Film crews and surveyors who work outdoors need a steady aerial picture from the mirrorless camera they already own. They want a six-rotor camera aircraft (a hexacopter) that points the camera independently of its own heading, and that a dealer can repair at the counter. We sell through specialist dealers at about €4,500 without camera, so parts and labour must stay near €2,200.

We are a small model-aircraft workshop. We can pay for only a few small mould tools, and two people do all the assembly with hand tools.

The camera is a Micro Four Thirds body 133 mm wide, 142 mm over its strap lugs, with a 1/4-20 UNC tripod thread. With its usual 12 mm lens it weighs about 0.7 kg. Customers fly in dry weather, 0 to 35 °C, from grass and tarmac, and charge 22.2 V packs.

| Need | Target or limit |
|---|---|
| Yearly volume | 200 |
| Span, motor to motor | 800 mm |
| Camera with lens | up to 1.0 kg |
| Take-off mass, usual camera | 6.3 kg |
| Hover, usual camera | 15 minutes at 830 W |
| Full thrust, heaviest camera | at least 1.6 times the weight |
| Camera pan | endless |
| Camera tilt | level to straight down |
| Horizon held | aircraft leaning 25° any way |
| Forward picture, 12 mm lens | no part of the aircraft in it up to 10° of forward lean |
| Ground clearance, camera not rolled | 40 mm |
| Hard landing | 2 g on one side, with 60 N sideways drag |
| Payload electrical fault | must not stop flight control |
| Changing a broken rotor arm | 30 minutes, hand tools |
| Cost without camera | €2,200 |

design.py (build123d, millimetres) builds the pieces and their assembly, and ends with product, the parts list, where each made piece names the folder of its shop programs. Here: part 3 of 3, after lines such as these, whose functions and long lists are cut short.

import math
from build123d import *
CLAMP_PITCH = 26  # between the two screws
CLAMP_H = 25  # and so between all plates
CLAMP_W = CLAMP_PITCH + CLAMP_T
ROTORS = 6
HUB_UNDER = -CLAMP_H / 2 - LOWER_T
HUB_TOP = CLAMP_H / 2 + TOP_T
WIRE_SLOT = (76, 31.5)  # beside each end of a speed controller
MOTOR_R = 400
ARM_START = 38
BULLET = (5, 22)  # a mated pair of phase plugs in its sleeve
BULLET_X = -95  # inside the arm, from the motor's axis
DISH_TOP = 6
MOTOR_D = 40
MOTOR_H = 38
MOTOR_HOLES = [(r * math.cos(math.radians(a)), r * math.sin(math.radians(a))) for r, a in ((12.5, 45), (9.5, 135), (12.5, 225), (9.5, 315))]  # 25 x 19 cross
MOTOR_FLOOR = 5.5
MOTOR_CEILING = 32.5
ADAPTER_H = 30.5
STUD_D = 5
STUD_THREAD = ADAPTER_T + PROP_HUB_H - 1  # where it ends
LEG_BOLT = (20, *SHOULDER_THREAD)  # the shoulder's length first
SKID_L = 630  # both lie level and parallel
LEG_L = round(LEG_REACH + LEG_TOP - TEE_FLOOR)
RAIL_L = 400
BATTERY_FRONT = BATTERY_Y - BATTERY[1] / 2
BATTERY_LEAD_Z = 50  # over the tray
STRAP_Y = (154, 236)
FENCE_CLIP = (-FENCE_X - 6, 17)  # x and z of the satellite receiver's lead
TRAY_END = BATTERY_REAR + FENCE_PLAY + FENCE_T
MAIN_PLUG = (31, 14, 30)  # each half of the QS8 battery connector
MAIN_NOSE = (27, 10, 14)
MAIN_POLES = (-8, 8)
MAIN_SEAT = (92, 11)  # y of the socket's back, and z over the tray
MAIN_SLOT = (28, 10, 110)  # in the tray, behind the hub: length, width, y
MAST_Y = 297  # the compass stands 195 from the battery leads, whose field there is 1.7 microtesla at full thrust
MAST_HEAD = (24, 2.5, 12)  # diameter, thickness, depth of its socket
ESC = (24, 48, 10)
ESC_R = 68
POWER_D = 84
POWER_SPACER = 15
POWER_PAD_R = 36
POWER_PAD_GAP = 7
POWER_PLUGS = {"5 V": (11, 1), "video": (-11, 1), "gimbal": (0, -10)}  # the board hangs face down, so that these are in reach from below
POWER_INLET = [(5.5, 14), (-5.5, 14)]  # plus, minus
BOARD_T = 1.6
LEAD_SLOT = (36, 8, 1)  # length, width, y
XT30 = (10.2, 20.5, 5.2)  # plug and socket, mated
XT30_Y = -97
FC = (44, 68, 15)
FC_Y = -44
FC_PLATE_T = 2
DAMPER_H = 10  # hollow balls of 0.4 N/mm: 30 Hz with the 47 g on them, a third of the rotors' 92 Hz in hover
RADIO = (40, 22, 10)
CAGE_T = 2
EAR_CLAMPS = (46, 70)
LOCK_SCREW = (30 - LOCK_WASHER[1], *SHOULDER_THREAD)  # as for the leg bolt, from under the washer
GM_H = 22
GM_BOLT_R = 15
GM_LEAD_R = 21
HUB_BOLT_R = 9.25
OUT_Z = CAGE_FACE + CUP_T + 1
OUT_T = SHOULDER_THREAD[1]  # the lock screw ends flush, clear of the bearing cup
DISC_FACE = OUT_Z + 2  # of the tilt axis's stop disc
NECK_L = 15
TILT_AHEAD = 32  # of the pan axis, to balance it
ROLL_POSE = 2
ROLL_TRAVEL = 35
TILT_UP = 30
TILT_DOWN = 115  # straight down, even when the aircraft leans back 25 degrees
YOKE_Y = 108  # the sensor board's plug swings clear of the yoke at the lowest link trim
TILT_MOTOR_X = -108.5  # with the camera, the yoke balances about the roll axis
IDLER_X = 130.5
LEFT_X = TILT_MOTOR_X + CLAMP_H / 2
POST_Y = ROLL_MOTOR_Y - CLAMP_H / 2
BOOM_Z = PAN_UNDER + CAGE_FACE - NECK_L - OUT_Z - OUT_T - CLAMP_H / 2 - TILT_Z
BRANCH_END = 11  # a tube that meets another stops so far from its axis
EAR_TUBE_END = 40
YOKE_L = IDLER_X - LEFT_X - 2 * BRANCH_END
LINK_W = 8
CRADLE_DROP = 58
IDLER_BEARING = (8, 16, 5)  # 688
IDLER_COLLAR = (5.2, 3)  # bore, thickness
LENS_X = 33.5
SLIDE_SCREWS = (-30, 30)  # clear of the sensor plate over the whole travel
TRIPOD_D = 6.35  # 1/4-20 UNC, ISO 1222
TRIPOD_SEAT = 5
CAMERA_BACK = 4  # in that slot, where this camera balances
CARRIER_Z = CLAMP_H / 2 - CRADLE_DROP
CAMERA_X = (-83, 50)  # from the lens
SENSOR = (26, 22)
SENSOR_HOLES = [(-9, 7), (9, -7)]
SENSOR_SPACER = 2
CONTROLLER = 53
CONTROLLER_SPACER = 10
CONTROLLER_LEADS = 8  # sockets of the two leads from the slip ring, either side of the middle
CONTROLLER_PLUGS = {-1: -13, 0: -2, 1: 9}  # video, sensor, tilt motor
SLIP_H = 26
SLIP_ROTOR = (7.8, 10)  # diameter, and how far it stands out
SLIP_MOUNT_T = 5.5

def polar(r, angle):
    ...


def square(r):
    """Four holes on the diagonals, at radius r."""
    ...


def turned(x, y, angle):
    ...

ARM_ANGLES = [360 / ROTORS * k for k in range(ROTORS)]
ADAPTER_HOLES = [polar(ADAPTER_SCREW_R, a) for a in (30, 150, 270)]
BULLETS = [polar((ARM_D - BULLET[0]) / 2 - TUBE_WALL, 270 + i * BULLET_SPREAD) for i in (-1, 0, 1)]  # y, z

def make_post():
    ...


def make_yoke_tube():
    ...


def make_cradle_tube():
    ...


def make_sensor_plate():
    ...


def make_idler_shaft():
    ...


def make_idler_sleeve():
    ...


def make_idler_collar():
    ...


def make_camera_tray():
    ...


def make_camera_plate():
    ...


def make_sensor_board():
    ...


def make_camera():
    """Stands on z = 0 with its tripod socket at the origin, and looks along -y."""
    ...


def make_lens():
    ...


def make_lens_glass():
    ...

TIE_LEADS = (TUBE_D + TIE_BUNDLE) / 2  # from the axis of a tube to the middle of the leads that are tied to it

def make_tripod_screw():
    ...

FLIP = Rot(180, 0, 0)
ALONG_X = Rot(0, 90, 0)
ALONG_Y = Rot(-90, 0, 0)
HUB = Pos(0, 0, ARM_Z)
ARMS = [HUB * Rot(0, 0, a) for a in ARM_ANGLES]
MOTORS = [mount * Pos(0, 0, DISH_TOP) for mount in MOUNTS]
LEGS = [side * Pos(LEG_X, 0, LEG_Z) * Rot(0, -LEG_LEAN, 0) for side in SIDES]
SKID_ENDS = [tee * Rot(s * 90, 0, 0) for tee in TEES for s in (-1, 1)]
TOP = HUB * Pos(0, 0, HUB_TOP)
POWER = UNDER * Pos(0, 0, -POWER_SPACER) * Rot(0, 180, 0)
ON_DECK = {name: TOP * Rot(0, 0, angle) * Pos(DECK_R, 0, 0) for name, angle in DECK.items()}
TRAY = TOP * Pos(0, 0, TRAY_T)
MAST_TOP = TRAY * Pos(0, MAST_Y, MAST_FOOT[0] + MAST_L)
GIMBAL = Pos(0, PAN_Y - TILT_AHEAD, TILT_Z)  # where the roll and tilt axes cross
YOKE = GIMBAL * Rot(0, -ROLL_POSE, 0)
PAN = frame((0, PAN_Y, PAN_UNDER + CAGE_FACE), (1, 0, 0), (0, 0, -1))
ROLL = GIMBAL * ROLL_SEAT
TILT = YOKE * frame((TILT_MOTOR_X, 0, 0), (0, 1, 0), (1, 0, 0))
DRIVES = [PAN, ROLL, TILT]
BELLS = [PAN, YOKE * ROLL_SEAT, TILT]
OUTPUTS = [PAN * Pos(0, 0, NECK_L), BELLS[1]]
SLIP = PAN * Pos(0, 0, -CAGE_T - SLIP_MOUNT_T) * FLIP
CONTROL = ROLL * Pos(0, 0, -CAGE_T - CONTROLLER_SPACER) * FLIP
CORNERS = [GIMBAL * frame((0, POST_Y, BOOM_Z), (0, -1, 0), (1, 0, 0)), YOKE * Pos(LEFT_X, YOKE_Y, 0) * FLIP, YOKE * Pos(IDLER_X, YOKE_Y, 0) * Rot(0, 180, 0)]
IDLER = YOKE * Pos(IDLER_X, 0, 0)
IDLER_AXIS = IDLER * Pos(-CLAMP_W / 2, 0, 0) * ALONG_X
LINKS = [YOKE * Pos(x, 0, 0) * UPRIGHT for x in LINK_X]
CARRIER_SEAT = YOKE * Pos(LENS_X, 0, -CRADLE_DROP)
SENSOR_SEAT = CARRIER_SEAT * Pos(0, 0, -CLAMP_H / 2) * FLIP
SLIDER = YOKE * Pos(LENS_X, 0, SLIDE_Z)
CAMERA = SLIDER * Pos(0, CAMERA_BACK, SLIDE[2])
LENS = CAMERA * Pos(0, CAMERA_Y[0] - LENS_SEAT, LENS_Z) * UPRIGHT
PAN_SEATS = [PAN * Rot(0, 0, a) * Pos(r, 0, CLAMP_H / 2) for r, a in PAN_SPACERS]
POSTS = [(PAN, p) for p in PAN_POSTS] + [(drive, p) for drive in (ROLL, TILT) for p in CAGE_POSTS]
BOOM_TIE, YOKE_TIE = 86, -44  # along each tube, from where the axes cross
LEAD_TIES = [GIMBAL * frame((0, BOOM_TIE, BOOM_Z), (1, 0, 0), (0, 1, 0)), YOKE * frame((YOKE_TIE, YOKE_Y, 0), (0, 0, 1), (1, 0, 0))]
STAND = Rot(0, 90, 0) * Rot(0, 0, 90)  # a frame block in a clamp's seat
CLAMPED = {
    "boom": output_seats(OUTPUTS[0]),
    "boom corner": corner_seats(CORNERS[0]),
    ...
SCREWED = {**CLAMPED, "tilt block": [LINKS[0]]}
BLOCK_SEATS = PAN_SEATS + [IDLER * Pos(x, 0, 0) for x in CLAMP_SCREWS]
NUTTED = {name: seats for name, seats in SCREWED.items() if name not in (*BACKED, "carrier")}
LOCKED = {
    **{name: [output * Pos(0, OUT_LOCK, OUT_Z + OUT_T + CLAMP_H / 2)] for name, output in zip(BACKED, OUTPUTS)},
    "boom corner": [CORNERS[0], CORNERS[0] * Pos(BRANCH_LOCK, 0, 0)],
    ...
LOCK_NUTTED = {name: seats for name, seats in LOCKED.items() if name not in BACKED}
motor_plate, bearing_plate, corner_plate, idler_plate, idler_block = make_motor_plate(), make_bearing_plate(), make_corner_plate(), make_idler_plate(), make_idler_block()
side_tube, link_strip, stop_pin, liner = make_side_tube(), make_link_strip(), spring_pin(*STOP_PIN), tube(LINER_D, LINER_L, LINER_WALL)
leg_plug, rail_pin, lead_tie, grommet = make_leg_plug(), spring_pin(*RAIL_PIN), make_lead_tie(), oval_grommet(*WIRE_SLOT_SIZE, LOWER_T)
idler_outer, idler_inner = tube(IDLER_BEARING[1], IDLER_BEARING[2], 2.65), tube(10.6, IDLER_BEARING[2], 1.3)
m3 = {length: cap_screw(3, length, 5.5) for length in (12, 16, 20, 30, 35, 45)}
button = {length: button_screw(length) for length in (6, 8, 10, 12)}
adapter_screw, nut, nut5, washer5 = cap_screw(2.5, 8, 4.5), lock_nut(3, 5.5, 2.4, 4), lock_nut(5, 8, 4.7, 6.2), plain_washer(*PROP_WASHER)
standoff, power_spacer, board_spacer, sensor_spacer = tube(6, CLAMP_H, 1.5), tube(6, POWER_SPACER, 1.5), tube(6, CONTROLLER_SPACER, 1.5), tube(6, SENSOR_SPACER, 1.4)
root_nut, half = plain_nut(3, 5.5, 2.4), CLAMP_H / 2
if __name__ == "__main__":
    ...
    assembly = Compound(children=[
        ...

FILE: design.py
        ROLL * Pos(EAR_TUBE_END, 0, half) * ALONG_X * make_post(),  # Post-1
        CORNERS[1] * Pos(BRANCH_END, 0, 0) * ALONG_X * make_yoke_tube(),  # Yoke tube-1
        *[YOKE * Pos(x, EAR_TUBE_END, 0) * ALONG_Y * side_tube for x in (LEFT_X, IDLER_X)],  # Side tube
        *[place * lead_tie for place in LEAD_TIES],  # Lead tie
        *[IDLER * Pos(0, 0, z) * idler_plate for z in (-half - CAGE_T, half)],  # Idler plate
        *[IDLER * Rot(0, 0, a) * Pos(CLAMP_PITCH / 2, 0, 0) * STAND * idler_block for a in (180, 0)],  # Idler block
        *[IDLER_AXIS * Pos(0, 0, z) * idler_outer for z in (0, CLAMP_W - IDLER_BEARING[2])],  # Idler bearing outer ring
        *[IDLER_AXIS * Pos(0, 0, z) * idler_inner for z in (0, CLAMP_W - IDLER_BEARING[2])],  # Idler bearing inner ring
        IDLER_AXIS * make_idler_shaft(),  # Idler shaft-1
        IDLER_AXIS * Pos(0, 0, IDLER_BEARING[2]) * make_idler_sleeve(),  # Idler sleeve-1
        IDLER_AXIS * Pos(0, 0, CLAMP_W) * make_idler_collar(),  # Idler collar-1
        IDLER_AXIS * Pos(0, 0, CLAMP_W + IDLER_COLLAR[1]) * nut5,  # Idler nut-1
        *[link * Pos(0, 0, z) * link_strip for z in (-half - CAGE_T, half) for link in LINKS],  # Link strip
        LINKS[0] * Pos(-LINK_W / 2, -CRADLE_DROP, 0) * ALONG_X * make_cradle_tube(),  # Cradle tube-1
        YOKE * Pos(LENS_X, 0, CARRIER_Z) * make_camera_tray(),  # Camera tray-1
        SENSOR_SEAT * make_sensor_plate(),  # Sensor plate-1
        *[SENSOR_SEAT * Pos(*p, CAGE_T) * sensor_spacer for p in SENSOR_HOLES],  # Sensor spacer
        SENSOR_SEAT * Pos(0, 0, CAGE_T + SENSOR_SPACER) * make_sensor_board(),  # Sensor board-1
        *[SENSOR_SEAT * Pos(*p, CAGE_T + SENSOR_SPACER + BOARD_T) * button[10] for p in SENSOR_HOLES],  # Sensor screw
        *[SENSOR_SEAT * Pos(p) * FLIP * nut for p in SENSOR_HOLES],  # Sensor nut
        SLIDER * make_camera_plate(),  # Camera plate-1
        *[YOKE * Pos(LENS_X, y, CARRIER_Z) * FLIP * m3[16] for y in SLIDE_SCREWS],  # Slide screw
        SLIDER * Pos(0, CAMERA_BACK, TRIPOD_SEAT) * FLIP * make_tripod_screw(),  # Tripod screw-1
        CAMERA * make_camera(),  # Camera-1
        LENS * make_lens(),  # Lens-1
        LENS * make_lens_glass(),  # Lens glass-1
    ])

    # ------------------------------------------------------------ names of copies
    def nth(piece, k=0, each=1):
        """The copies of a piece that belong to the k-th unit, counted from 0."""
        return [f"{piece}-{k * each + i + 1}" for i in range(each)]

    def at(table, name, piece, each):
        """The copies at the seats of one entry of a table."""
        if name not in table:
            return []
        before = sum(len(table[key]) for key in list(table)[:list(table).index(name)])
        return [copy for k in range(len(table[name])) for copy in nth(piece, before + k, each)]

    def clamps(name):
        return at(CLAMPED, name, "Gimbal clamp", 1)

    def screws(name):
        return at(SCREWED, name, "Clamp screw", 2) + at(LOCKED, name, "Lock screw", 1)

    def washers(name):
        return at(LOCK_NUTTED, name, "Lock nut washer", 1)

    def nuts(name):
        return at(NUTTED, name, "Clamp nut", 2) + at(LOCK_NUTTED, name, "Lock nut", 1)

    def fittings(*names):
        return [copy for name in names for copy in clamps(name) + screws(name) + washers(name) + nuts(name)]

    def block_screws(blocks, side):
        return [copy for k in blocks for copy in nth("Block screw", 2 * k + side, 2)]

    PAN_BLOCKS, IDLER_BLOCKS = range(len(PAN_SEATS)), range(len(PAN_SEATS), len(BLOCK_SEATS))

    def motor_fixed(motor, k):
        return nth(f"{motor} base", k) + nth(f"{motor} stator", k) + nth(f"{motor} windings", k) + nth(f"{motor} bearing", k, 2)

    def motor_turning(motor, k):
        return nth(f"{motor} magnet ring", k) + nth(f"{motor} bell", k)

    def prop_of(k):
        return nth("Right propeller" if k % 2 else "Left propeller", k // 2)

    def at_standoffs(piece, k):
        return [f"{piece}-{i + 1}" for i, (drive, _) in enumerate(POSTS) if drive is DRIVES[k]]

    def cage(k):
        """What stands still of the roll or tilt drive."""
        return [*nth("Motor plate", k - 1), *nth("Bearing plate", k - 1), *at_standoffs("Cage standoff", k), *at_standoffs("Cage screw", k), *nth("Motor plate screw", k - 1, 3),
                *motor_fixed("Gimbal motor", k), *nth("Gimbal motor screw", k, 4), *nth("Bearing cup", k), *nth("Cup screw", k, 4), *nth("Drive bearing outer ring", k), *nth("Stop pin", k - 1)]

    LINERS = ["Neck liner-1", "Shaft liner-1", "Shaft liner-2"]

    def driven(k):
        return [*motor_turning("Gimbal motor", k), *nth("Drive bearing inner ring", k), *nth("Drive hub", k), LINERS[k], *(nth("Hub screw", k - 1, 4) if k else nth("Neck screw", 0, 4))]

    # ------------------------------------------------------------ order of assembly
    # The leads are threaded as each arm and drive is built; the order has no step for them
    # The root screws stay slack until the arms are in, and are drawn tight with the motors on a level table, at their radius.
    # In each drive the large bearing centres the motor, and only then are the screws of its base drawn tight.
    def way(place, x=0, y=0, z=0):
        return [round(v, 6) for v in (place * Pos(x, y, z)).position - place.position]

    def put(copies, side=None, travel=45):
        return {"put": [copies] if isinstance(copies, str) else copies, **({"from": side, "travel": travel} if side else {})}

    def fit(name, steps, side, travel=60):
        return [{"group": name, "steps": steps}, put("@" + name, side, travel)]

    ABOVE, BELOW, FRONT = [0, 0, 1], [0, 0, -1], [0, -1, 0]

    def arm_steps(k):
        loaded = [put(nth("Arm", k)), *[put(copy, way(ARMS[k], x=1), 70) for copy in nth("Phase plug", k, 3)]]
        return [put(nth("Motor mount", k)), put(motor_fixed("Motor", k) + motor_turning("Motor", k), ABOVE), put(nth("Motor screw", k, 4), BELOW),
                put(nth("Propeller adapter", k), ABOVE), put(nth("Adapter screw", k, 3), ABOVE), *fit(f"arm tube {k + 1}", loaded, BELOW),
                put(nth("Mount cap", k), BELOW), put(nth("Mount screw", k, 4), ABOVE)]

    def leg_steps(k):
        leg, down = LEGS[k], way(LEGS[k], z=-1)
        ends = [way(end, z=1) for end in SKID_ENDS[2 * k:2 * k + 2]]
        return [put(nth("Leg socket", k)), put(nth("Leg", k), down), put(nth("Leg plug", k), down), *([put("Leg band-1", down, LEG_L)] if k else []), put(nth("Skid tee", k), down),
                put(nth("Tee bolt", k), way(leg, x=1)), put(nth("Tee nut", k), way(leg, x=-1)), put(nth("Skid", k), FRONT, SKID_L),
                *[put(copy, end, SKID_L / 2) for copy, end in zip(nth("Skid pad", k, 2), ends)], *[put(copy, end) for copy, end in zip(nth("Skid cap", k, 2), ends)]]

    def drive_steps(k, plate, outputs):
        """From the bearing plate to the standoffs."""
        out, back = way(DRIVES[k], z=1), way(DRIVES[k], z=-1)
        bearing = [put(nth("Bearing cup", k)), put(nth("Drive bearing outer ring", k) + nth("Drive bearing inner ring", k), back), *([put(nth("Stop pin", k - 1), out)] if k else [])]
        return [put(plate), *fit(f"cup {k + 1}", bearing, out), put(nth("Cup screw", k, 4), back), put(nth("Drive hub", k), back),
                put(motor_fixed("Gimbal motor", k) + motor_turning("Gimbal motor", k), back), *[put(copy, out) for copy in outputs], put(driven(k)[-5:], out, 55),
                put(at_standoffs("Cage standoff", k), back), put(at_standoffs("Cage screw", k), out)]

    def cage_steps(k, name, output, plate):
        back = way(DRIVES[k], z=-1)
        return [*drive_steps(k, nth("Bearing plate", k - 1), [output]), put(clamps(name), back), *plate,
                put(nth("Motor plate screw", k - 1, 3), back), put(nth("Gimbal motor screw", k, 4), back), put(at(SCREWED, name, "Clamp screw", 2), back)]

    def output_steps(k, name, tube):
        out = way(OUTPUTS[k], z=1)
        return [put(clamps(name), out), put(tube, way(OUTPUTS[k], y=-1), YOKE_L), put(nth("Backing plate", k), out), put(screws(name), out)]

    def corner_steps(k, name, tube, side):
        head, foot = way(CORNERS[k], z=1), way(CORNERS[k], z=-1)
        low, high = nth("Corner plate", k, 2)
        return [put(clamps(name)[:2], way(CORNERS[k], x=-1)), put(low, foot), put(clamps(name)[2:], head), put(tube, side), put(high, head), put(screws(name), head), put(washers(name), foot), put(nuts(name), foot)]

    YOKE_UP, YOKE_DOWN, RIGHT, LEFT, REAR = way(YOKE, z=1), way(YOKE, z=-1), way(YOKE, x=1), way(YOKE, x=-1), [0, 1, 0]
    board_screws = nth("Gimbal board screw", 0, 8)
    pan_steps = [*drive_steps(0, "Pan bottom plate-1", ["Pan neck-1", "Output plate-1"]), put(nth("Rail clamp", 0, 2), BELOW), put(nth("Rail clamp screw", 0, 4), ABOVE),
                 put(nth("Cage spacer", 0, 6), ABOVE), put(block_screws(PAN_BLOCKS, 0), BELOW), put("Pan top plate-1", ABOVE),
                 put(block_screws(PAN_BLOCKS, 1), ABOVE), put(nth("Gimbal motor screw", 0, 4), ABOVE), put("Slip ring mount-1", ABOVE), put(nth("Slip ring mount screw", 0, 2), ABOVE),
                 *fit("slip ring", [put(["Slip ring body-1", "Slip ring rotor-1"]), put("Slip ring sleeve-1", BELOW)], ABOVE), put(nth("Slip ring screw", 0, 3), ABOVE)]
    roll_plate = fit("roll motor plate", [put("Motor plate-1"), put(nth("Gimbal board spacer", 0, 4), REAR), put(board_screws[:4], FRONT)], REAR)
    roll_steps = [*cage_steps(1, "roll cage", "Output plate-2", roll_plate), put("Gimbal board-1", REAR), put(board_screws[4:], REAR)]
    tilt_steps = cage_steps(2, "tilt cage", "Tilt block-1", [put("Motor plate-2", LEFT)])

    spindle = [put("Idler shaft-1"), *fit("inner idler block", [put("Idler block-1"), put(["Idler bearing outer ring-1", "Idler bearing inner ring-1"], LEFT)], RIGHT), put("Idler sleeve-1", RIGHT),
               *fit("outer idler block", [put("Idler block-2"), put(["Idler bearing outer ring-2", "Idler bearing inner ring-2"], RIGHT)], RIGHT), put("Idler collar-1", RIGHT), put("Idler nut-1", RIGHT)]
    idler_steps = [*spindle, put("Idler plate-1", YOKE_DOWN), put(block_screws(IDLER_BLOCKS, 1), YOKE_DOWN), put(clamps("idler"), YOKE_UP), put("Idler plate-2", YOKE_UP),
                   put(block_screws(IDLER_BLOCKS, 0), YOKE_UP), put(at(SCREWED, "idler", "Clamp screw", 2), YOKE_DOWN)]
    cradle_steps = [put("Cradle tube-1"), put(clamps("carrier"), RIGHT, 110), put(clamps("links")[0], LEFT), put(clamps("links")[1], RIGHT)]
    sensor_steps = [put("Sensor plate-1"), put(nth("Sensor spacer", 0, 2), YOKE_DOWN), put("Sensor board-1", YOKE_DOWN), put(nth("Sensor screw", 0, 2), YOKE_DOWN), put(nth("Sensor nut", 0, 2), YOKE_UP)]
    gimbal_steps = [
        *pan_steps, *output_steps(0, "boom", "Boom-1"), *corner_steps(0, "boom corner", "Post-1", BELOW),
        *fit("roll drive", roll_steps, BELOW), put(at(LOCKED, "roll cage", "Lock screw", 1), REAR), put(washers("roll cage"), FRONT), put(nuts("roll cage"), FRONT), *output_steps(1, "yoke", "Yoke tube-1"),
        *corner_steps(1, "left corner", "Side tube-1", FRONT), *corner_steps(2, "right corner", "Side tube-2", FRONT),
        *fit("tilt drive", tilt_steps, FRONT), put(at(LOCKED, "tilt cage", "Lock screw", 1), LEFT), put(washers("tilt cage"), RIGHT), put(nuts("tilt cage"), RIGHT),
        *fit("idler", idler_steps, FRONT), put(at(LOCKED, "idler", "Lock screw", 1), YOKE_DOWN), put(washers("idler"), YOKE_UP), put(nuts("idler"), YOKE_UP),
        put(clamps("links")[2], LEFT), {"put": nth("Link strip", 0, 2), "path": [way(YOKE, y=3), way(YOKE, z=-60)]}, *fit("cradle tube", cradle_steps, FRONT),
        put(nth("Link strip", 1, 2), FRONT), put(screws("links") + screws("tilt block"), FRONT), put(nuts("links") + nuts("tilt block"), REAR, 12),
        put("Camera tray-1", YOKE_UP), *fit("sensor", sensor_steps, YOKE_DOWN), put(screws("carrier"), YOKE_DOWN), {"put": nth("Lead tie", 0, 2), "in_place": "tied"},
        *fit("camera", [put(["Camera-1", "Lens-1", "Lens glass-1"]), put("Camera plate-1", YOKE_DOWN), put("Tripod screw-1", YOKE_DOWN)], FRONT, 110), put(nth("Slide screw", 0, 2), YOKE_DOWN)]
    top_steps = [put("Top plate-1"), put(["Top grommet-1", *nth("Damper", 0, 4)], ABOVE, 10), put("Gimbal plug-1", BELOW)]
    tray_steps = [put("Battery tray-1"), put(["Tray grommet-1", "Battery pad-1"], ABOVE, 10), put("Battery fence-1", ABOVE), put(nth("Fence screw", 0, 6), BELOW), put("Battery socket-1", FRONT),
                  put("Mast-1", ABOVE), put("Mast head-1", ABOVE)]

    order = [
        put("Lower plate-1"), put(nth("Lower grommet", 0, 2 * ROTORS), ABOVE, 10), put(nth("Rail hanger", 0, 4) + nth("Leg bracket", 0, 2) + nth("Power board spacer", 0, 4), BELOW),
        put(nth("Hanger screw", 0, 8) + nth("Bracket screw", 0, 4) + nth("Power board screw", 0, 4), ABOVE),
        put(nth("Hub standoff", 0, 4), ABOVE), put(nth("Hub standoff screw", 0, 4), BELOW),
        put(nth("Arm clamp", 0, 2 * ROTORS), ABOVE),
        *fit("top", top_steps, ABOVE), *fit("tray", tray_steps, ABOVE), put(nth("Root screw", 0, 20) + nth("Tray screw", 0, 4) + nth("Hub standoff screw", 1, 4), ABOVE), put(nth("Root nut", 0, 16) + nth("Tray nut", 0, 4), BELOW),
        *[step for k in range(ROTORS) for step in fit(f"arm {k + 1}", arm_steps(k), way(ARMS[k], x=1), 80)],
        put("Power board-1", BELOW), put(nth("Power board screw", 1, 4), BELOW),
        *[put(nth("Speed controller", k) + nth("Speed controller sink", k), BELOW) for k in range(ROTORS)], {"put": nth("Cable tie", 0, ROTORS), "in_place": "tied"},
        *[step for k in range(2) for step in (*fit(f"leg {k + 1}", leg_steps(k), way(LEGS[k], z=-1)), put(nth("Leg bolt", k, 2), FRONT, 28), put(nth("Leg nut", k, 2), REAR, 12))],
        put("Avionics plate-1", ABOVE), put(["Flight controller-1", "Radio receiver-1", "Voltage alarm-1", "Satellite receiver-1"], ABOVE),
        put(["Video transmitter-1", "Video aerial-1"], ABOVE), put(nth("Rail bush", 0, 4), FRONT, 15), put(nth("Rail", 0, 2), FRONT, RAIL_L),
        *fit("gimbal", gimbal_steps, FRONT, 600), put(nth("Pinch screw", 0, 2), BELOW, 20),
        put(nth("Rail pin", 0, 3), [-1, 0, 0], 20), put(nth("Rail pin", 1, 3), [1, 0, 0], 20),
        put("Battery-1", ABOVE, 80), {"put": nth("Battery strap", 0, 2), "in_place": "tied"}, put("Battery plug-1", FRONT, MAIN_NOSE[2] + 2),
        put(nth("Left propeller", 0, 3) + nth("Right propeller", 0, 3), ABOVE), put(nth("Propeller washer", 0, ROTORS), ABOVE), put(nth("Propeller nut", 0, ROTORS), ABOVE)]

    # ------------------------------------------------------------ joins
    GRIPPED = {"boom": ["Boom-1"] * 2, "boom corner": ["Boom-1"] * 2 + ["Post-1"] * 2, "roll cage": ["Post-1"] * 2, "yoke": ["Yoke tube-1"] * 2,
               "left corner": ["Yoke tube-1"] * 2 + ["Side tube-1"] * 2, "right corner": ["Yoke tube-1"] * 2 + ["Side tube-2"] * 2, "tilt cage": ["Side tube-1"] * 2,
               "idler": ["Side tube-2"] * 2, "links": ["Cradle tube-1"] * 2 + ["Idler shaft-1"], "carrier": ["Cradle tube-1"] * 2}
    # Screws that go into a tapped hole or a root nut are set with medium thread locker; all others have nylon-insert nuts.
    joins = [
        *[[copy, f"Arm-{k + 1}", "clamp"] for k in range(ROTORS) for copy in nth("Arm clamp", k, 2) + nth("Motor mount", k) + nth("Mount cap", k)],
        *[[copy, held, "clamp"] for name, tubes in GRIPPED.items() for copy, held in zip(clamps(name), tubes)],
        ["Rail clamp-1", "Rail-2", "clamp"], ["Rail clamp-2", "Rail-1", "clamp"],
        *[[copy, f"Rail-{k + 1}", "press"] for k in range(2) for copy in nth("Rail bush", k, 2) + nth("Rail pin", k, 3)],
        *[[copy, f"Skid-{k + 1}", "press"] for k in range(2) for copy in nth("Skid pad", k, 2) + nth("Skid cap", k, 2)],
        *[[f"{a}-{k}", f"{b}-{k}", "glue"] for k in (1, 2) for a, b in (("Leg", "Leg socket"), ("Leg plug", "Leg"), ("Leg", "Skid tee"), ("Skid", "Skid tee"))],
        ["Leg band-1", "Leg-2", "glue"],  # shrunk on with its hot-melt lining
        *[[f"Drive bearing inner ring-{k}", f"Drive hub-{k}", "press"] for k in (1, 2, 3)],
        *[join for k in (1, 2) for join in ([f"Idler bearing outer ring-{k}", f"Idler block-{k}", "press"], [f"Stop pin-{k}", f"Bearing cup-{k + 1}", "press"])],
        *[[copy, other, "press"] for copy, other in zip(LINERS, ("Output plate-1", "Output plate-2", "Tilt block-1"))],
        *[["Slip ring sleeve-1", other, "press"] for other in ("Slip ring rotor-1", "Gimbal motor bell-1")],
        ["Battery plug-1", "Battery socket-1", "press"],  # held by its sprung pins, and pulled by hand after each flight
        *[[f"Cable tie-{k}", f"Speed controller-{k}", "tie"] for k in range(1, ROTORS + 1)],
        *[[copy, held, "tie"] for copy, held in zip(nth("Lead tie", 0, 2), ("Boom-1", "Yoke tube-1"))],
        *[[copy, other, "tie"] for copy in nth("Battery strap", 0, 2) for other in ("Battery-1", "Battery tray-1")],  # drawn tight through a buckle and closed by hook and loop
        ["Battery pad-1", "Battery tray-1", "glue"], ["Battery socket-1", "Battery fence-1", "glue"], ["Mast-1", "Battery fence-1", "glue"], ["Mast head-1", "Mast-1", "glue"],
        *[[copy, "Lower plate-1", "glue"] for copy in nth("Speed controller", 0, ROTORS)],
        ["Flight controller-1", "Avionics plate-1", "glue"], ["Satellite receiver-1", "Mast head-1", "glue"],
        *[[copy, "Top plate-1", "glue"] for copy in ("Radio receiver-1", "Video transmitter-1", "Voltage alarm-1", "Gimbal plug-1")]]

    # ------------------------------------------------------------ leads
    def run(body, place, *points):
        return [(body, (place * Pos(p)).position) for p in points]

    def lead(d, colour, *runs):
        """A lead along straight runs, with its corners bent to a little over three diameters."""
        corners = [corner for part in runs for corner in part]
        marks = [(*corners[0], corners[1][1] - corners[0][1])]
        for (_, a), (body, b), (_, c) in zip(corners, corners[1:], corners[2:]):
            u, v = (b - a).normalized(), (c - b).normalized()
            bend, r = math.radians(u.get_angle(v)), 3.2 * d
            if bend < 0.25:
                marks.append((body, b, u + v))
                continue
            reach, inward = r * math.tan(bend / 2), (v - u).normalized() * (r / math.cos(bend / 2) - r)
            marks += [(body, b - u * reach, u), (body, b + inward, u + v), (body, b + v * reach, v)]
        end = (*corners[-1], corners[-1][1] - corners[-2][1])
        marks = [m for i, m in enumerate(marks) if i == 0 or min((m[1] - marks[i - 1][1]).length, (m[1] - end[1]).length) > 1] + [end]
        return {"d": d, "finish": colour + " rubber", "through": [[body, [round(c, 2) for c in p], [round(c, 3) for c in t.normalized()]] for body, p, t in marks]}

    def cores(colours, *runs):
        """Thin wires side by side along one way."""
        shifts = [Vector(1, 1, 1) * 0.7 * (k - (len(colours) - 1) / 2) for k in range(len(colours))]
        return [lead(1, colour, *[[(body, p + shift) for body, p in part] for part in runs]) for colour, shift in zip(colours, shifts)]

    PAIR, PHASES = ("red", "black"), ("black", "black", "black")
    ESC_Z, ESC_END, BOARD_Z = HUB_UNDER - 4, ESC[1] / 2, HUB_UNDER - POWER_SPACER
    BOARD_FACE = BOARD_Z - BOARD_T
    SLOT_Z, XT30_Z = ESC_Z - 1.5, half - XT30[2] / 2
    FC_Z, FC_REAR, SLOT_Y = HUB_TOP + DAMPER_H + FC_PLATE_T + 7, FC_Y + FC[1] / 2, LEAD_SLOT[2]

    def phase_leads(k, i, colour):
        """From a speed controller up through the plate, between the clamps and out through the arm to a plug; and from that to the motor."""
        x, y, z = WIRE_SLOT[0] + 2.4 * i, WIRE_SLOT[1], 2.4 * i - 1
        plug, start, end = BULLETS[i + 1], MOTOR_R + BULLET_X, MOTOR_R + BULLET_X + BULLET[1]
        rim, sill = MOTOR_R - MOTOR_D / 2, DISH_TOP + MOTOR_FLOOR + 1.6
        return [lead(2.3, colour, run("frame", ARMS[k], (x, ESC_END, SLOT_Z), (x, y, SLOT_Z), (x, y, z), (*polar(46, 30), z), (*polar(26, 33), z), (*polar(24.5, 0), z), (ARM_START + 10, 0, z),
                                      (200, 0, z), (start - 50, plug[0], z), (start - 10, *plug), (start, *plug))),
                lead(2.3, colour, run("frame", ARMS[k], (end, *plug), (end + 8, *plug), (MOTOR_R - 36, 2.4 * i, 2), (rim - 1.5, 2.4 * i, sill), (rim + 4, 2.4 * i, sill)))]

    def supply_lead(k, i, colour):
        """Round the corner of a speed controller to its pad."""
        pad, r, middle = turned(POWER_PAD_R, i * POWER_PAD_GAP / 2, -30), 10.2 - 1.5 * i, ESC_R - 18.5
        bend = [(middle + x, y - ESC_END, ESC_Z) for x, y in (polar(1.16 * r, a) for a in (-33, -99))]
        return lead(2.6, colour, run("frame", ARMS[k], (middle + r, -ESC_END, ESC_Z), *bend, (*pad, ESC_Z - 1), (*pad, BOARD_Z)))

    def throttle_lead(k):
        x, y = WIRE_SLOT
        across = 6.5 * math.cos(math.radians(ARM_ANGLES[k] - 30)) + 1.1 * math.sin(math.radians(ARM_ANGLES[k] - 30))
        return lead(1.6, "white", run("frame", ARMS[k], (x, -ESC_END, SLOT_Z), (x, -y, SLOT_Z), (x, -y, 6), (*polar(46, -30), 6)),
                    run("frame", HUB, (across, SLOT_Y, 6), (across, SLOT_Y, FC_Z), (across, FC_REAR, FC_Z)))

    def battery_lead(x, colour):
        """From the pack in a loop, long enough to pull the plug."""
        y, z = MAIN_SEAT[0] - 2 * MAIN_PLUG[2], MAIN_SEAT[1]
        return lead(5, colour, run("frame", TRAY, (x, BATTERY_FRONT, BATTERY_LEAD_Z), (x, y - 18, BATTERY_LEAD_Z), (x, y - 18, z), (x, y, z)))

    def main_lead(x, pad, colour):
        """From the socket down behind the hub and forward under it, with slack to lower the board or lift the tray off."""
        y, low = MAIN_SLOT[2] + 0.5, BOARD_FACE - 18
        return lead(5, colour, run("frame", TRAY, (x, *MAIN_SEAT), (x, y, MAIN_SEAT[1])), run("frame", HUB, (x, y, low), (-pad[0], pad[1], low), (-pad[0], pad[1], BOARD_FACE)))

    def from_socket(name):
        """From a socket under the power board round its rim, and back to the middle of the hub."""
        x, y = POWER_PLUGS[name]
        rim = math.copysign(POWER_D / 2 + 5, x or -1)
        return run("frame", POWER, (x, y, BOARD_T), (x, y, 18), (rim, y, 18), (rim, y, -7), (x, y, -7))

    def slip_lead(x, colour, *runs):
        """From the top of the slip ring down behind the pan cage."""
        return lead(2, colour, run("frame", SLIP, (x, 0, SLIP_H), (x, 0, SLIP_H + 7), (x, 16, SLIP_H + 7), (x, 24, 12)), *runs)

    def post_lead(i, colour):
        """From the slip ring's rotor down the hollow shaft, through the tie on the boom, and behind the post to the gimbal board."""
        exit_z, top, side = NECK_L + OUT_Z + OUT_T + 2.3, CONTROLLER / 2, 1.2 * i
        wide, z, rear = 21.5 + side, BOOM_Z + side, POST_Y + 24 + side
        return lead(2, colour, run("pan", PAN, (0, side, SLIP_ROTOR[1] - SLIP_MOUNT_T - CAGE_T), (0, side, exit_z), (wide + 12, side, exit_z)),  # a loop, for the boom's trim
                    run("pan", GIMBAL, (wide + 14, TILT_AHEAD + 16, z - 12), (wide + 1, BOOM_TIE - 21, z), (TIE_LEADS - 0.6, BOOM_TIE - 7, z), (TIE_LEADS - 0.6, BOOM_TIE + 7, z),
                        (wide + 1, BOOM_TIE + 20, z), (wide, rear, z), (side, rear, BOOM_Z - 4), (3 * side, POST_Y + 26, EAR_CLAMPS[1] + 10)),
                    run("pan", CONTROL, (top + 20, CONTROLLER_LEADS * i, 4), (top, CONTROLLER_LEADS * i, 4)))

    def roll_lead(i, colours, *runs):
        """From the gimbal board through the hollow roll shaft, and along the yoke to the tilt cage."""
        edge, exit_z, x, plug = CONTROLLER / 2, OUT_Z + OUT_T + 2.3, 2.2 * i, CONTROLLER_PLUGS[i]
        return cores(colours, run("pan", CONTROL, (plug, -edge, 4), (plug, -edge - 9, 4), (plug + 12, -edge - 9, -6), (x + 9, -edge + 6, -6)),
                    run("pan", ROLL, (x, 10, -7.4), (x, 0, -7.4), (x, 0, 8)), run("yoke", BELLS[1], (0, x, 28), (0, x, exit_z), (22, x, exit_z)),
                    run("yoke", YOKE, (YOKE_TIE + 13, YOKE_Y + x, 22), (YOKE_TIE + 5, YOKE_Y + x / 2, TIE_LEADS - 0.4), (YOKE_TIE - 5, YOKE_Y + x / 2, TIE_LEADS - 0.4), (YOKE_TIE - 13, YOKE_Y + x, 24),
                        (LEFT_X + 20, YOKE_Y + x, 24), (TILT_MOTOR_X - 10, EAR_CLAMPS[1] + x, 24 + x / 2)), *runs)

    TILT_EXIT = DISC_FACE + LINK_W
    # Rails and what they feed:
    #   pack 22.2 V, 43 A in hover, 100 A at full thrust, 132 A with every motor at its limit: QS8 plug (the isolator; nothing else can cut the pack off in flight),
    #     two 10 AWG leads, power board, six 30 A fuses, six pairs of 16 AWG, six 40 A speed controllers, three 18 AWG phase leads with 3.5 mm plugs to each 22 A motor
    #   two converters on the power board, each behind a fuse of its own, so that no fault of the payload reaches the flight controller:
    #     2 A fuse, 0.3 A drawn: 5 V 1 A, with the pack's voltage, for the flight controller, and through it radio and satellite receiver
    #     4 A fuse, 2.1 A drawn: 16 V 2.3 A for the video transmitter, and through a 3 A fuse, an XT30 plug and two rings a pole of the slip ring for the gimbal board
    #   gimbal board: three 1 A bridges, 2 A in all; pan phases back up through the slip ring, roll phases direct, tilt phases through the roll shaft;
    #     3.3 V and I2C through both shafts to the sensor board; a USB socket, with a TVS array on its data lines, to tune it for each camera
    #   flight controller: a throttle lead to each speed controller; the radio's arming switch stops the motors, there is no wired stop
    #   camera: it has its own cell; its video lead runs through both shafts, the gimbal board and the slip ring to the transmitter
    # Throttle, 5 V, 16 V, radio, video and slip ring leads each hold all their cores, the return too, in one sleeve
    cables = [
        *[battery_lead(x, colour) for x, colour in zip(MAIN_POLES, PAIR)],
        *[main_lead(x, pad, colour) for x, pad, colour in zip(MAIN_POLES, POWER_INLET, PAIR)],
        *[supply_lead(k, i, colour) for k in range(ROTORS) for i, colour in zip((-1, 1), PAIR)],
        *[part for k in range(ROTORS) for i, colour in ((-1, "black"), (0, "red"), (1, "yellow")) for part in phase_leads(k, i, colour)],
        *[throttle_lead(k) for k in range(ROTORS)],
        lead(2.5, "black", from_socket("5 V"), run("frame", HUB, (-POWER_PLUGS["5 V"][0], SLOT_Y, FC_Z), (-POWER_PLUGS["5 V"][0], FC_REAR, FC_Z))),
        lead(2, "black", from_socket("video"), run("frame", HUB, (-POWER_PLUGS["video"][0], SLOT_Y, FC_Z + 15), (30, -8, FC_Z + 15)), run("frame", ON_DECK["video"], (-2, 5, 30), (-2, 5, RADIO[2]))),
        lead(2, "white", run("frame", ON_DECK["receiver"], (-RADIO[0] / 2, 0, 6), (-RADIO[0] / 2 - 9, 0, 7)), run("frame", HUB, (-32, -34, FC_Z), (-FC[0] / 2, -38, FC_Z))),
        lead(2, "black", run("frame", MAST_TOP, (0, 0, MAST_HEAD[1])),
             run("frame", TRAY, (0, MAST_Y, 1.5), (-18, MAST_Y, 1.5), *[(FENCE_CLIP[0], y, FENCE_CLIP[1]) for y in (TRAY_END + 3, STRAP_Y[0], BATTERY_FRONT)]),
             run("frame", HUB, (-26, 20, FC_Z + 2), (-14, 3, FC_Z + 2), (-14, FC_REAR, FC_Z + 2))),
        *cores(PAIR, run("frame", TRAY, (22, BATTERY_FRONT, BATTERY_LEAD_Z), (22, 80, BATTERY_LEAD_Z), (24, 45, 21)), run("frame", ON_DECK["alarm"], (-RADIO[0] / 2 - 12, 0, 3.5), (-RADIO[0] / 2, 0, 3.5))),
        *cores(PHASES, run("frame", SLIP, (-3, -1, SLIP_H), (-3, -1, SLIP_H + 6), (-18, 0, SLIP_H + 6), (-26, 0, 14), (-26, 0, 2), (-GM_LEAD_R, 0, -SLIP_MOUNT_T - 0.5), (-GM_LEAD_R, 0, -SLIP_MOUNT_T - CAGE_T))),
        slip_lead(0, "red", run("frame", HUB, (0, -128, XT30_Z), (0, XT30_Y - XT30[1] / 2, XT30_Z))),
        lead(2, "black", from_socket("gimbal"), run("frame", HUB, (*POWER_PLUGS["gimbal"], -8), (0, -58, -8), (0, -76, XT30_Z), (0, XT30_Y + XT30[1] / 2, XT30_Z))),
        slip_lead(-2.5, "white", run("frame", TOP, (-8, -115, 7), (-28, -88, 9)), run("frame", ON_DECK["receiver"], (2, 26, 6), (2, RADIO[1] / 2, 6))),
        slip_lead(2.5, "yellow", run("frame", TOP, (8, -115, 7), (28, -88, 9)), run("frame", ON_DECK["video"], (2, -26, 6), (2, -RADIO[1] / 2, 6))),
        post_lead(-1, "red"), post_lead(1, "black"),
        *cores(PHASES, run("pan", CONTROL, (0, CONTROLLER / 2, 4), (0, CONTROLLER / 2 + 9, 4), (12, CONTROLLER / 2 + 9, -5), (10, GM_LEAD_R, -3)), run("pan", ROLL, (0, -GM_LEAD_R, -9), (0, -GM_LEAD_R, 0))),
        *roll_lead(1, PHASES, run("yoke", TILT, (GM_LEAD_R + 12, 4, -10), (GM_LEAD_R, 0, -10), (GM_LEAD_R, 0, 0))),
        *roll_lead(0, PAIR, run("yoke", TILT, (25, 12, -10), (0, 1.2, -10), (0, 1.2, 8)), run("cradle", TILT, (0, 1.2, 30), (0, 1.2, TILT_EXIT + 7), (12, -CRADLE_DROP, TILT_EXIT + 7)),
                  run("cradle", CARRIER_SEAT, (-27, 11, 0), (-25.5, 0, -20), (-SENSOR[0] / 2, 0, -20))),
        *roll_lead(-1, ("black", "black"), run("yoke", TILT, (25, 9, -10), (0, -1.2, -10), (0, -1.2, 8)), run("cradle", TILT, (0, -1.2, 30), (2.2, -1.2, TILT_EXIT + 4), (2.2, -1.2, LENS_X + CAMERA_X[0] - TILT_MOTOR_X + 1)))]

    # ------------------------------------------------------------ pieces
    def made(name, material, finish, **more):
        return {name: {"folder": name.lower().replace(" ", "_"), "material": material, "finish": finish, **more}}

    def group(names, material, finish):
        return {key: value for name in names for key, value in made(name, material, finish).items()}

    def unit(name, material, finish, grams, **more):
        return {"bought": name, "material": material, "finish": finish, "grams": grams, **more}

    def tapped(places, d, pitch, z0, z1):
        return [{"male": False, "d": d, "pitch": pitch, "from": [x, y, z0], "to": [x, y, z1]} for x, y in places]

    def spacer(length):
        return unit(f"aluminium round spacer M3 x {length}, threaded, outside 6", "aluminium", "plain aluminium", 0.06 * length, threads=tapped([(0, 0)], 3, 0.5, 0, length))

    def shouldered(name, grams, length, start, end):
        return unit(name, "alloy steel 12.9", "blackened steel", grams, threads=[{"male": True, "d": 3, "pitch": 0.5, "from": [0, 0, -length - start], "to": [0, 0, -length - end]}])

    def standard(size, *names):
        return {name: {"bought": size, "finish": "stainless steel"} for name in names}

    CARBON = "phenolic laminate"
    ALLOY = "aluminium 6061-T6"
    BLACK, BRIGHT = "#1b1b1d plastic", "aluminium"
    MOTOR = "brushless outrunner motor 3515, 400 KV, 22.2 V, 22 A, shaft 5"
    GIMBAL_MOTOR = "brushless gimbal motor 5208, 24 slots, 22 poles, 24 KV, 16 ohm, 16 V, 1 A, hollow shaft"
    CONTROLLER_40A = "brushless speed controller 40 A, 22.2 V"
    SLIP_RING = "capsule slip ring 22 mm, flange 44.5, 12 wires, 2 A"
    CAMERA_KIT = "Micro Four Thirds camera with 12 mm lens"
    TRANSMITTER = "video transmitter 5.8 GHz, 7 to 24 V, with aerial"
    pieces = {
        **group(["Top plate", "Battery tray", "Avionics plate", "Pan top plate", "Pan bottom plate", "Motor plate", "Bearing plate", "Corner plate", "Backing plate", "Idler plate",
                 "Sensor plate", "Link strip"], CARBON, BLACK),
        **group(["Arm", "Boom", "Post", "Yoke tube", "Side tube", "Cradle tube", "Mast"], CARBON, "#2a2a2d plastic"),
        **group(["Rail", "Motor mount", "Mount cap", "Cage spacer", "Bearing cup", "Drive hub", "Idler block", "Idler sleeve", "Idler collar"], ALLOY, BRIGHT),
        **group(["Leg", "Leg bracket", "Leg socket", "Rail hanger", "Rail clamp", "Slip ring mount", "Pan neck", "Output plate", "Tilt block", "Camera tray", "Camera plate"], ALLOY, "black anodised"),
        **group(["Arm clamp", "Gimbal clamp"], "PA6-GF30", "black plastic"),
        **made("Skid cap", "rubber EPDM", "black rubber"),
        **made("Skid pad", "rubber EPDM", "light grey rubber"),
        **made("Skid", "aluminium 7075-T6", BRIGHT),
        **made("Lower plate", "aluminium 7075-T6", "black anodised"),
        **group(["Skid tee", "Leg plug", "Battery fence", "Mast head"], "PA12", "black plastic"),
        **made("Propeller adapter", "aluminium 7075-T6", BRIGHT, threads=[{"male": True, "d": STUD_D, "pitch": 0.8, "from": [0, 0, ADAPTER_H], "to": [0, 0, STUD_THREAD]}]),
        **made("Idler shaft", "stainless steel 303", "stainless steel"),
        **group(["Power board", "Gimbal board", "Sensor board"], "FR4", "red plastic"),
        **{f"{hand} propeller": unit(f"carbon propeller 14 x 6, {sense}, balanced, bore 5", "carbon fibre and epoxy", "#3a3d42 plastic", 22) for hand, sense in (("Left", "anticlockwise"), ("Right", "clockwise"))},
        "Phase plug": unit("bullet plug and socket 3.5 mm, mated and sleeved, 40 A", "gold-plated brass in a sleeve", "black plastic", 1.3),
        "Motor base": unit(MOTOR, "aluminium", BRIGHT, 19, threads=tapped(MOTOR_HOLES, 3, 0.5, 0, MOTOR_FLOOR)),
        "Motor stator": unit(MOTOR, "silicon steel", "steel", 46),
        "Motor windings": unit(MOTOR, "copper", "copper", 27),
        "Motor bearing": unit(MOTOR, "bearing steel", "steel", 1.5),
        "Motor magnet ring": unit(MOTOR, "steel and neodymium", "blackened steel", 29),
        "Motor bell": unit(MOTOR, "aluminium and steel", BRIGHT, 18, threads=tapped(ADAPTER_HOLES, 2.5, 0.45, MOTOR_H, MOTOR_CEILING)),
        "Gimbal motor base": unit(GIMBAL_MOTOR, "aluminium", BRIGHT, 24, threads=tapped(square(GM_BOLT_R), 3, 0.5, 0, 4.5)),
        "Gimbal motor stator": unit(GIMBAL_MOTOR, "silicon steel", "steel", 56),
        "Gimbal motor windings": unit(GIMBAL_MOTOR, "copper", "copper", 34),
        "Gimbal motor bearing": unit(GIMBAL_MOTOR, "bearing steel", "steel", 6),
        "Gimbal motor magnet ring": unit(GIMBAL_MOTOR, "steel and neodymium", "blackened steel", 42),
        "Gimbal motor bell": unit(GIMBAL_MOTOR, "aluminium and steel", BRIGHT, 20, threads=tapped(square(HUB_BOLT_R), 3, 0.5, GM_H, 17.6)),
        "Slip ring body": unit(SLIP_RING, "ABS", "light grey plastic", 11),
        "Slip ring rotor": unit(SLIP_RING, "ABS and gold-plated brass", "brass", 4),
        "Slip ring sleeve": unit("silicone sleeve, bore 7.2, outside 10.6, 10 long", "silicone", "white rubber", 0.6),
        "Speed controller": unit(CONTROLLER_40A, "FR4 in a sleeve", "red plastic", 26),
        "Speed controller sink": unit(CONTROLLER_40A, "aluminium", BRIGHT, 7),
        "Battery": unit("lithium polymer pack 6S 22.2 V 13 Ah 15C, with thermistor, balance lead and a protection board for charging", "lithium polymer", "#2c3260 plastic", 1650),
        "Battery strap": unit("hook-and-loop battery strap 20 x 400", "nylon webbing", "black fabric", 7, flexible=True),
        "Battery pad": unit("self-adhesive anti-slip battery pad 50 x 140 x 1", "silicone", "black rubber", 8),
        "Gimbal plug": unit("XT30 plug and socket, mated, 15 A", "PA6 and gold-plated brass", "yellow plastic", 2),
        "Battery socket": unit("QS8-S socket, 8 mm contacts, 110 A, 180 A peak", "PA6 and gold-plated brass", "black plastic", 18),
        "Battery plug": unit("QS8-S anti-spark plug, 8 mm contacts, 110 A, 180 A peak", "PA6 and gold-plated brass", "black plastic", 20),
        "Flight controller": unit("flight controller 5 V, with gyros, accelerometers and barometer", "ABS and FR4", "dark grey plastic", 38),
        "Radio receiver": unit("radio receiver 2.4 GHz, 5 V, 16 channels", "ABS and FR4", "black plastic", 14),
        "Video transmitter": unit(TRANSMITTER, "aluminium and FR4", "black anodised", 16),
        "Video aerial": unit(TRANSMITTER, "copper in a sleeve", "red plastic", 5),
        "Voltage alarm": unit("low-voltage alarm for 6 cells", "FR4", "black plastic", 9),
        "Satellite receiver": unit("satellite receiver with compass, 5 V", "ABS and FR4", "white plastic", 30),
        "Damper": unit("hollow damping ball 10 mm, silicone 30 Shore A, 0.4 N/mm, for 5 mm holes", "silicone", "black rubber", 0.45),
        "Rail bush": unit("rubber grommet, bore 9, for a 14 hole in a 6 panel", "rubber EPDM", "black rubber", 1.4),
        "Lower grommet": unit("oval rubber grommet for a 12 x 7.5 slot in a 4 panel", "rubber EPDM", "black rubber", 0.3),
        "Tray grommet": unit("oval rubber grommet for a 28 x 10 slot in a 4 panel", "rubber EPDM", "black rubber", 0.7),
        "Top grommet": unit("oval rubber grommet for a 36 x 8 slot in a 2.5 panel", "rubber EPDM", "black rubber", 0.7),
        "Neck liner": unit("silicone sleeve, bore 8, 48 long", "silicone", "white rubber", 1.2), "Shaft liner": unit("silicone sleeve, bore 8, 41 long", "silicone", "white rubber", 1),
        **dict.fromkeys(["Cable tie", "Lead tie"], unit("cable tie 3.6 x 140, nylon, 180 N", "pa66", "black plastic", 0.7, flexible=True)),
        "Leg band": unit("adhesive-lined heat-shrink sleeve 25 mm", "polyolefin", "white plastic", 1, flexible=True),
        "Camera": unit(CAMERA_KIT, "magnesium", "#161618 plastic", 560, threads=tapped([(0, 0)], TRIPOD_D, 1.27, 0, 6)),
        "Lens": unit(CAMERA_KIT, "aluminium", "black anodised", 125),
        "Lens glass": unit(CAMERA_KIT, "glass", "black glass", 5),
        "Tripod screw": unit("camera screw 1/4-20 UNC x 10.5", "stainless steel", "stainless steel", 6, threads=[{"male": True, "d": TRIPOD_D, "pitch": 1.27, "from": [0, 0, 0], "to": [0, 0, -10.5]}]),
        "Hub standoff": spacer(CLAMP_H), "Cage standoff": spacer(CLAMP_H), "Power board spacer": spacer(POWER_SPACER), "Gimbal board spacer": spacer(CONTROLLER_SPACER),
        "Leg bolt": shouldered("shoulder screw 4 x 20, M3, 12.9", 3.2, *LEG_BOLT),
        "Lock screw": shouldered("shoulder screw 4 x 30, M3, 12.9, with a 1 mm nylon washer", 4.1, *LOCK_SCREW),
        "Lock nut washer": unit("large or penny washer ISO7093 M3, 9 x 0.8, zinc steel", "mild steel", "zinc steel", 0.35),
        "Propeller washer": unit("large or penny washer ISO7093 M5, 15 x 1, zinc steel", "mild steel", "zinc steel", 1.21),
        "Sensor spacer": unit("round spacer M3 x 2, bore 3.2, outside 6, nylon", "pa66", "black plastic", 0.05),
        **standard("BEARING 6805", "Drive bearing outer ring", "Drive bearing inner ring"),
        **standard("BEARING 688", "Idler bearing outer ring", "Idler bearing inner ring"),
        "Stop pin": unit("slotted spring pin ISO 8752 3 x 10, heavy duty, 6.32 kN", "spring steel", "oiled spring steel", 0.326, flexible=True),
        "Rail pin": unit("slotted spring pin ISO 8752 2 x 16, heavy duty, 2.82 kN", "spring steel", "oiled spring steel", 0.236, flexible=True),
        **standard("ISO4762 M2.5x8", "Adapter screw"), **standard("ISO4762 M3x12", "Pinch screw"), **standard("ISO4762 M3x16", "Slide screw", "Mount screw"), **standard("ISO4762 M3x20", "Hub screw"),
        **standard("ISO4762 M3x30", "Tee bolt"), **standard("ISO4762 M3x35", "Root screw", "Clamp screw", "Neck screw"), **standard("ISO4762 M3x45", "Tray screw"),
        **standard("ISO7380 M3x6", "Motor screw", "Gimbal motor screw", "Gimbal board screw"),
        **standard("ISO7380 M3x8", "Hub standoff screw", "Bracket screw", "Power board screw", "Rail clamp screw", "Cage screw", "Motor plate screw", "Cup screw", "Block screw"),
        **standard("ISO7380 M3x10", "Hanger screw", "Sensor screw"), **standard("ISO7380 M3x12", "Slip ring mount screw"), **standard("ISO7380 M5x6", "Slip ring screw"), **standard("TAPPING 2.9x13", "Fence screw"),
        **standard("ISO4032 M3", "Root nut"), **standard("ISO10511 M3", "Tray nut", "Leg nut", "Tee nut", "Clamp nut", "Lock nut", "Sensor nut"),
        **standard("ISO7040 M5", "Propeller nut", "Idler nut")}

    def spin(turns):
        return {f"rotor {k + 1}": 360 * turns for k in range(ROTORS)}

    product = {
        "name": "Camera hexacopter",
        "yearly": 200,
        "pieces": pieces,
        "bodies": {
            "frame": ["Lower plate-1"],
            **{f"propeller {k + 1}": [*motor_turning("Motor", k), *nth("Propeller adapter", k), *nth("Adapter screw", k, 3), *prop_of(k), *nth("Propeller washer", k), *nth("Propeller nut", k)] for k in range(ROTORS)},
            "pan": [*driven(0), "Slip ring rotor-1", "Slip ring sleeve-1", "Lead tie-1", "Pan neck-1", "Output plate-1", "Backing plate-1", "Boom-1", "Post-1", *nth("Corner plate", 0, 2), *fittings("boom", "boom corner", "roll cage"),
                    *cage(1), "Gimbal board-1", *nth("Gimbal board spacer", 0, 4), *board_screws],
            "yoke": [*driven(1), "Output plate-2", "Backing plate-2", "Yoke tube-1", "Lead tie-2", *nth("Side tube", 0, 2), *nth("Corner plate", 1, 2), *nth("Corner plate", 2, 2),
                     *fittings("yoke", "left corner", "right corner", "tilt cage", "idler"), *block_screws(IDLER_BLOCKS, 0), *block_screws(IDLER_BLOCKS, 1), *cage(2),
                     *nth("Idler plate", 0, 2), *nth("Idler block", 0, 2), *nth("Idler bearing outer ring", 0, 2)],
            "cradle": [*driven(2), "Tilt block-1", *nth("Link strip", 0, 4), "Cradle tube-1", *fittings("links", "tilt block", "carrier"), *nth("Idler bearing inner ring", 0, 2),
                       "Idler shaft-1", "Idler sleeve-1", "Idler collar-1", "Idler nut-1", "Camera tray-1", "Camera plate-1", *nth("Slide screw", 0, 2), "Tripod screw-1", "Camera-1", "Lens-1", "Lens glass-1",
                       "Sensor plate-1", "Sensor board-1", *nth("Sensor spacer", 0, 2), *nth("Sensor screw", 0, 2), *nth("Sensor nut", 0, 2)]},
        "joins": joins,
        "tolerances": {"together": [["Leg bracket", "Leg socket"]]},  # fork and tang are reamed as a pair, so that both shoulders go in
        "joints": [
            *[{"name": f"rotor {k + 1}", "type": "hinge", "on": "frame", "moves": f"propeller {k + 1}", "at": list(MOTORS[k].position), "axis": BELOW if k % 2 else ABOVE} for k in range(ROTORS)],
            {"name": "pan", "type": "hinge", "on": "frame", "moves": "pan", "at": list(PAN.position), "axis": ABOVE},
            {"name": "roll", "type": "hinge", "on": "pan", "moves": "yoke", "at": list(ROLL.position), "axis": FRONT, "range": [-ROLL_TRAVEL - ROLL_POSE, ROLL_TRAVEL - ROLL_POSE]},  # even about level
            {"name": "tilt", "type": "hinge", "on": "yoke", "moves": "cradle", "at": list(TILT.position), "axis": RIGHT, "range": [-TILT_UP, TILT_DOWN]}],
        "stops": [*[{"joint": "roll", "at": s * ROLL_TRAVEL - ROLL_POSE, "between": ["Output plate-2", "Stop pin-1"]} for s in (-1, 1)],
                  *[{"joint": "tilt", "at": end, "between": ["Tilt block-1", "Stop pin-2"]} for end in (-TILT_UP, TILT_DOWN)]],
        # Direct drives. Rotors: 0.024 N m/A, 22 A at most. Gimbal: 0.4 N m/A, 1 A at most.
        # Trimmed as drawn, roll takes 0.03 N m (0.08 with a 1 kg camera) and tilt next to none; pan takes 0.1 when the aircraft leans 35 degrees into the wind.
        "drives": [
            *[{"joint": f"rotor {k + 1}", "by": [f"Motor stator-{k + 1}", f"Motor magnet ring-{k + 1}"], "rated": 0.3, "peak": 0.5, "speed": 45000} for k in range(ROTORS)],
            *[{"joint": joint, "by": [f"Gimbal motor stator-{k}", f"Gimbal motor magnet ring-{k}"], "rated": 0.3, "peak": 0.4, "speed": speed} for k, joint, speed in ((1, "pan", 90), (2, "roll", 120), (3, "tilt", 120))]],
        "tools": [{"on": "Camera plate-1", "at": list((YOKE * Pos(LENS_X + sum(CAMERA_X) / 2, 0, 6)).position), "payload_kg": 1.0}],
        "balances": True,  # it flies; without power it stands on its skids, to a lean of 29 degrees
        "cables": cables,
        "order": order,
        "show": [{"move": {**spin(3), "tilt": 70}, "seconds": 1.5, "steady": True},
                 {"move": {**spin(6), "tilt": 20, "pan": 100}, "seconds": 1.5, "steady": True},
                 {"move": {**spin(9), "tilt": -20, "pan": -30, "roll": 22}, "seconds": 1.5, "steady": True},
                 {"move": {**spin(11), "tilt": 10, "pan": -10, "roll": -22}, "seconds": 1, "steady": True},
                 {"move": {**spin(13), "tilt": 0, "pan": 0, "roll": 0}, "seconds": 1, "steady": True}],
        "spec": {"grams": 6300,
                 "volts": 22.2, "watts": 830, "run_hours": 0.25,  # in hover
                 # Full thrust; the three arms on the left mirror these
                 "loads": [{"on": f"Motor mount-{k + 1}", "newtons": 22, "way": ABOVE, "at": list(MOTORS[k].position)} for k in (0, 1, 5)]},
    }
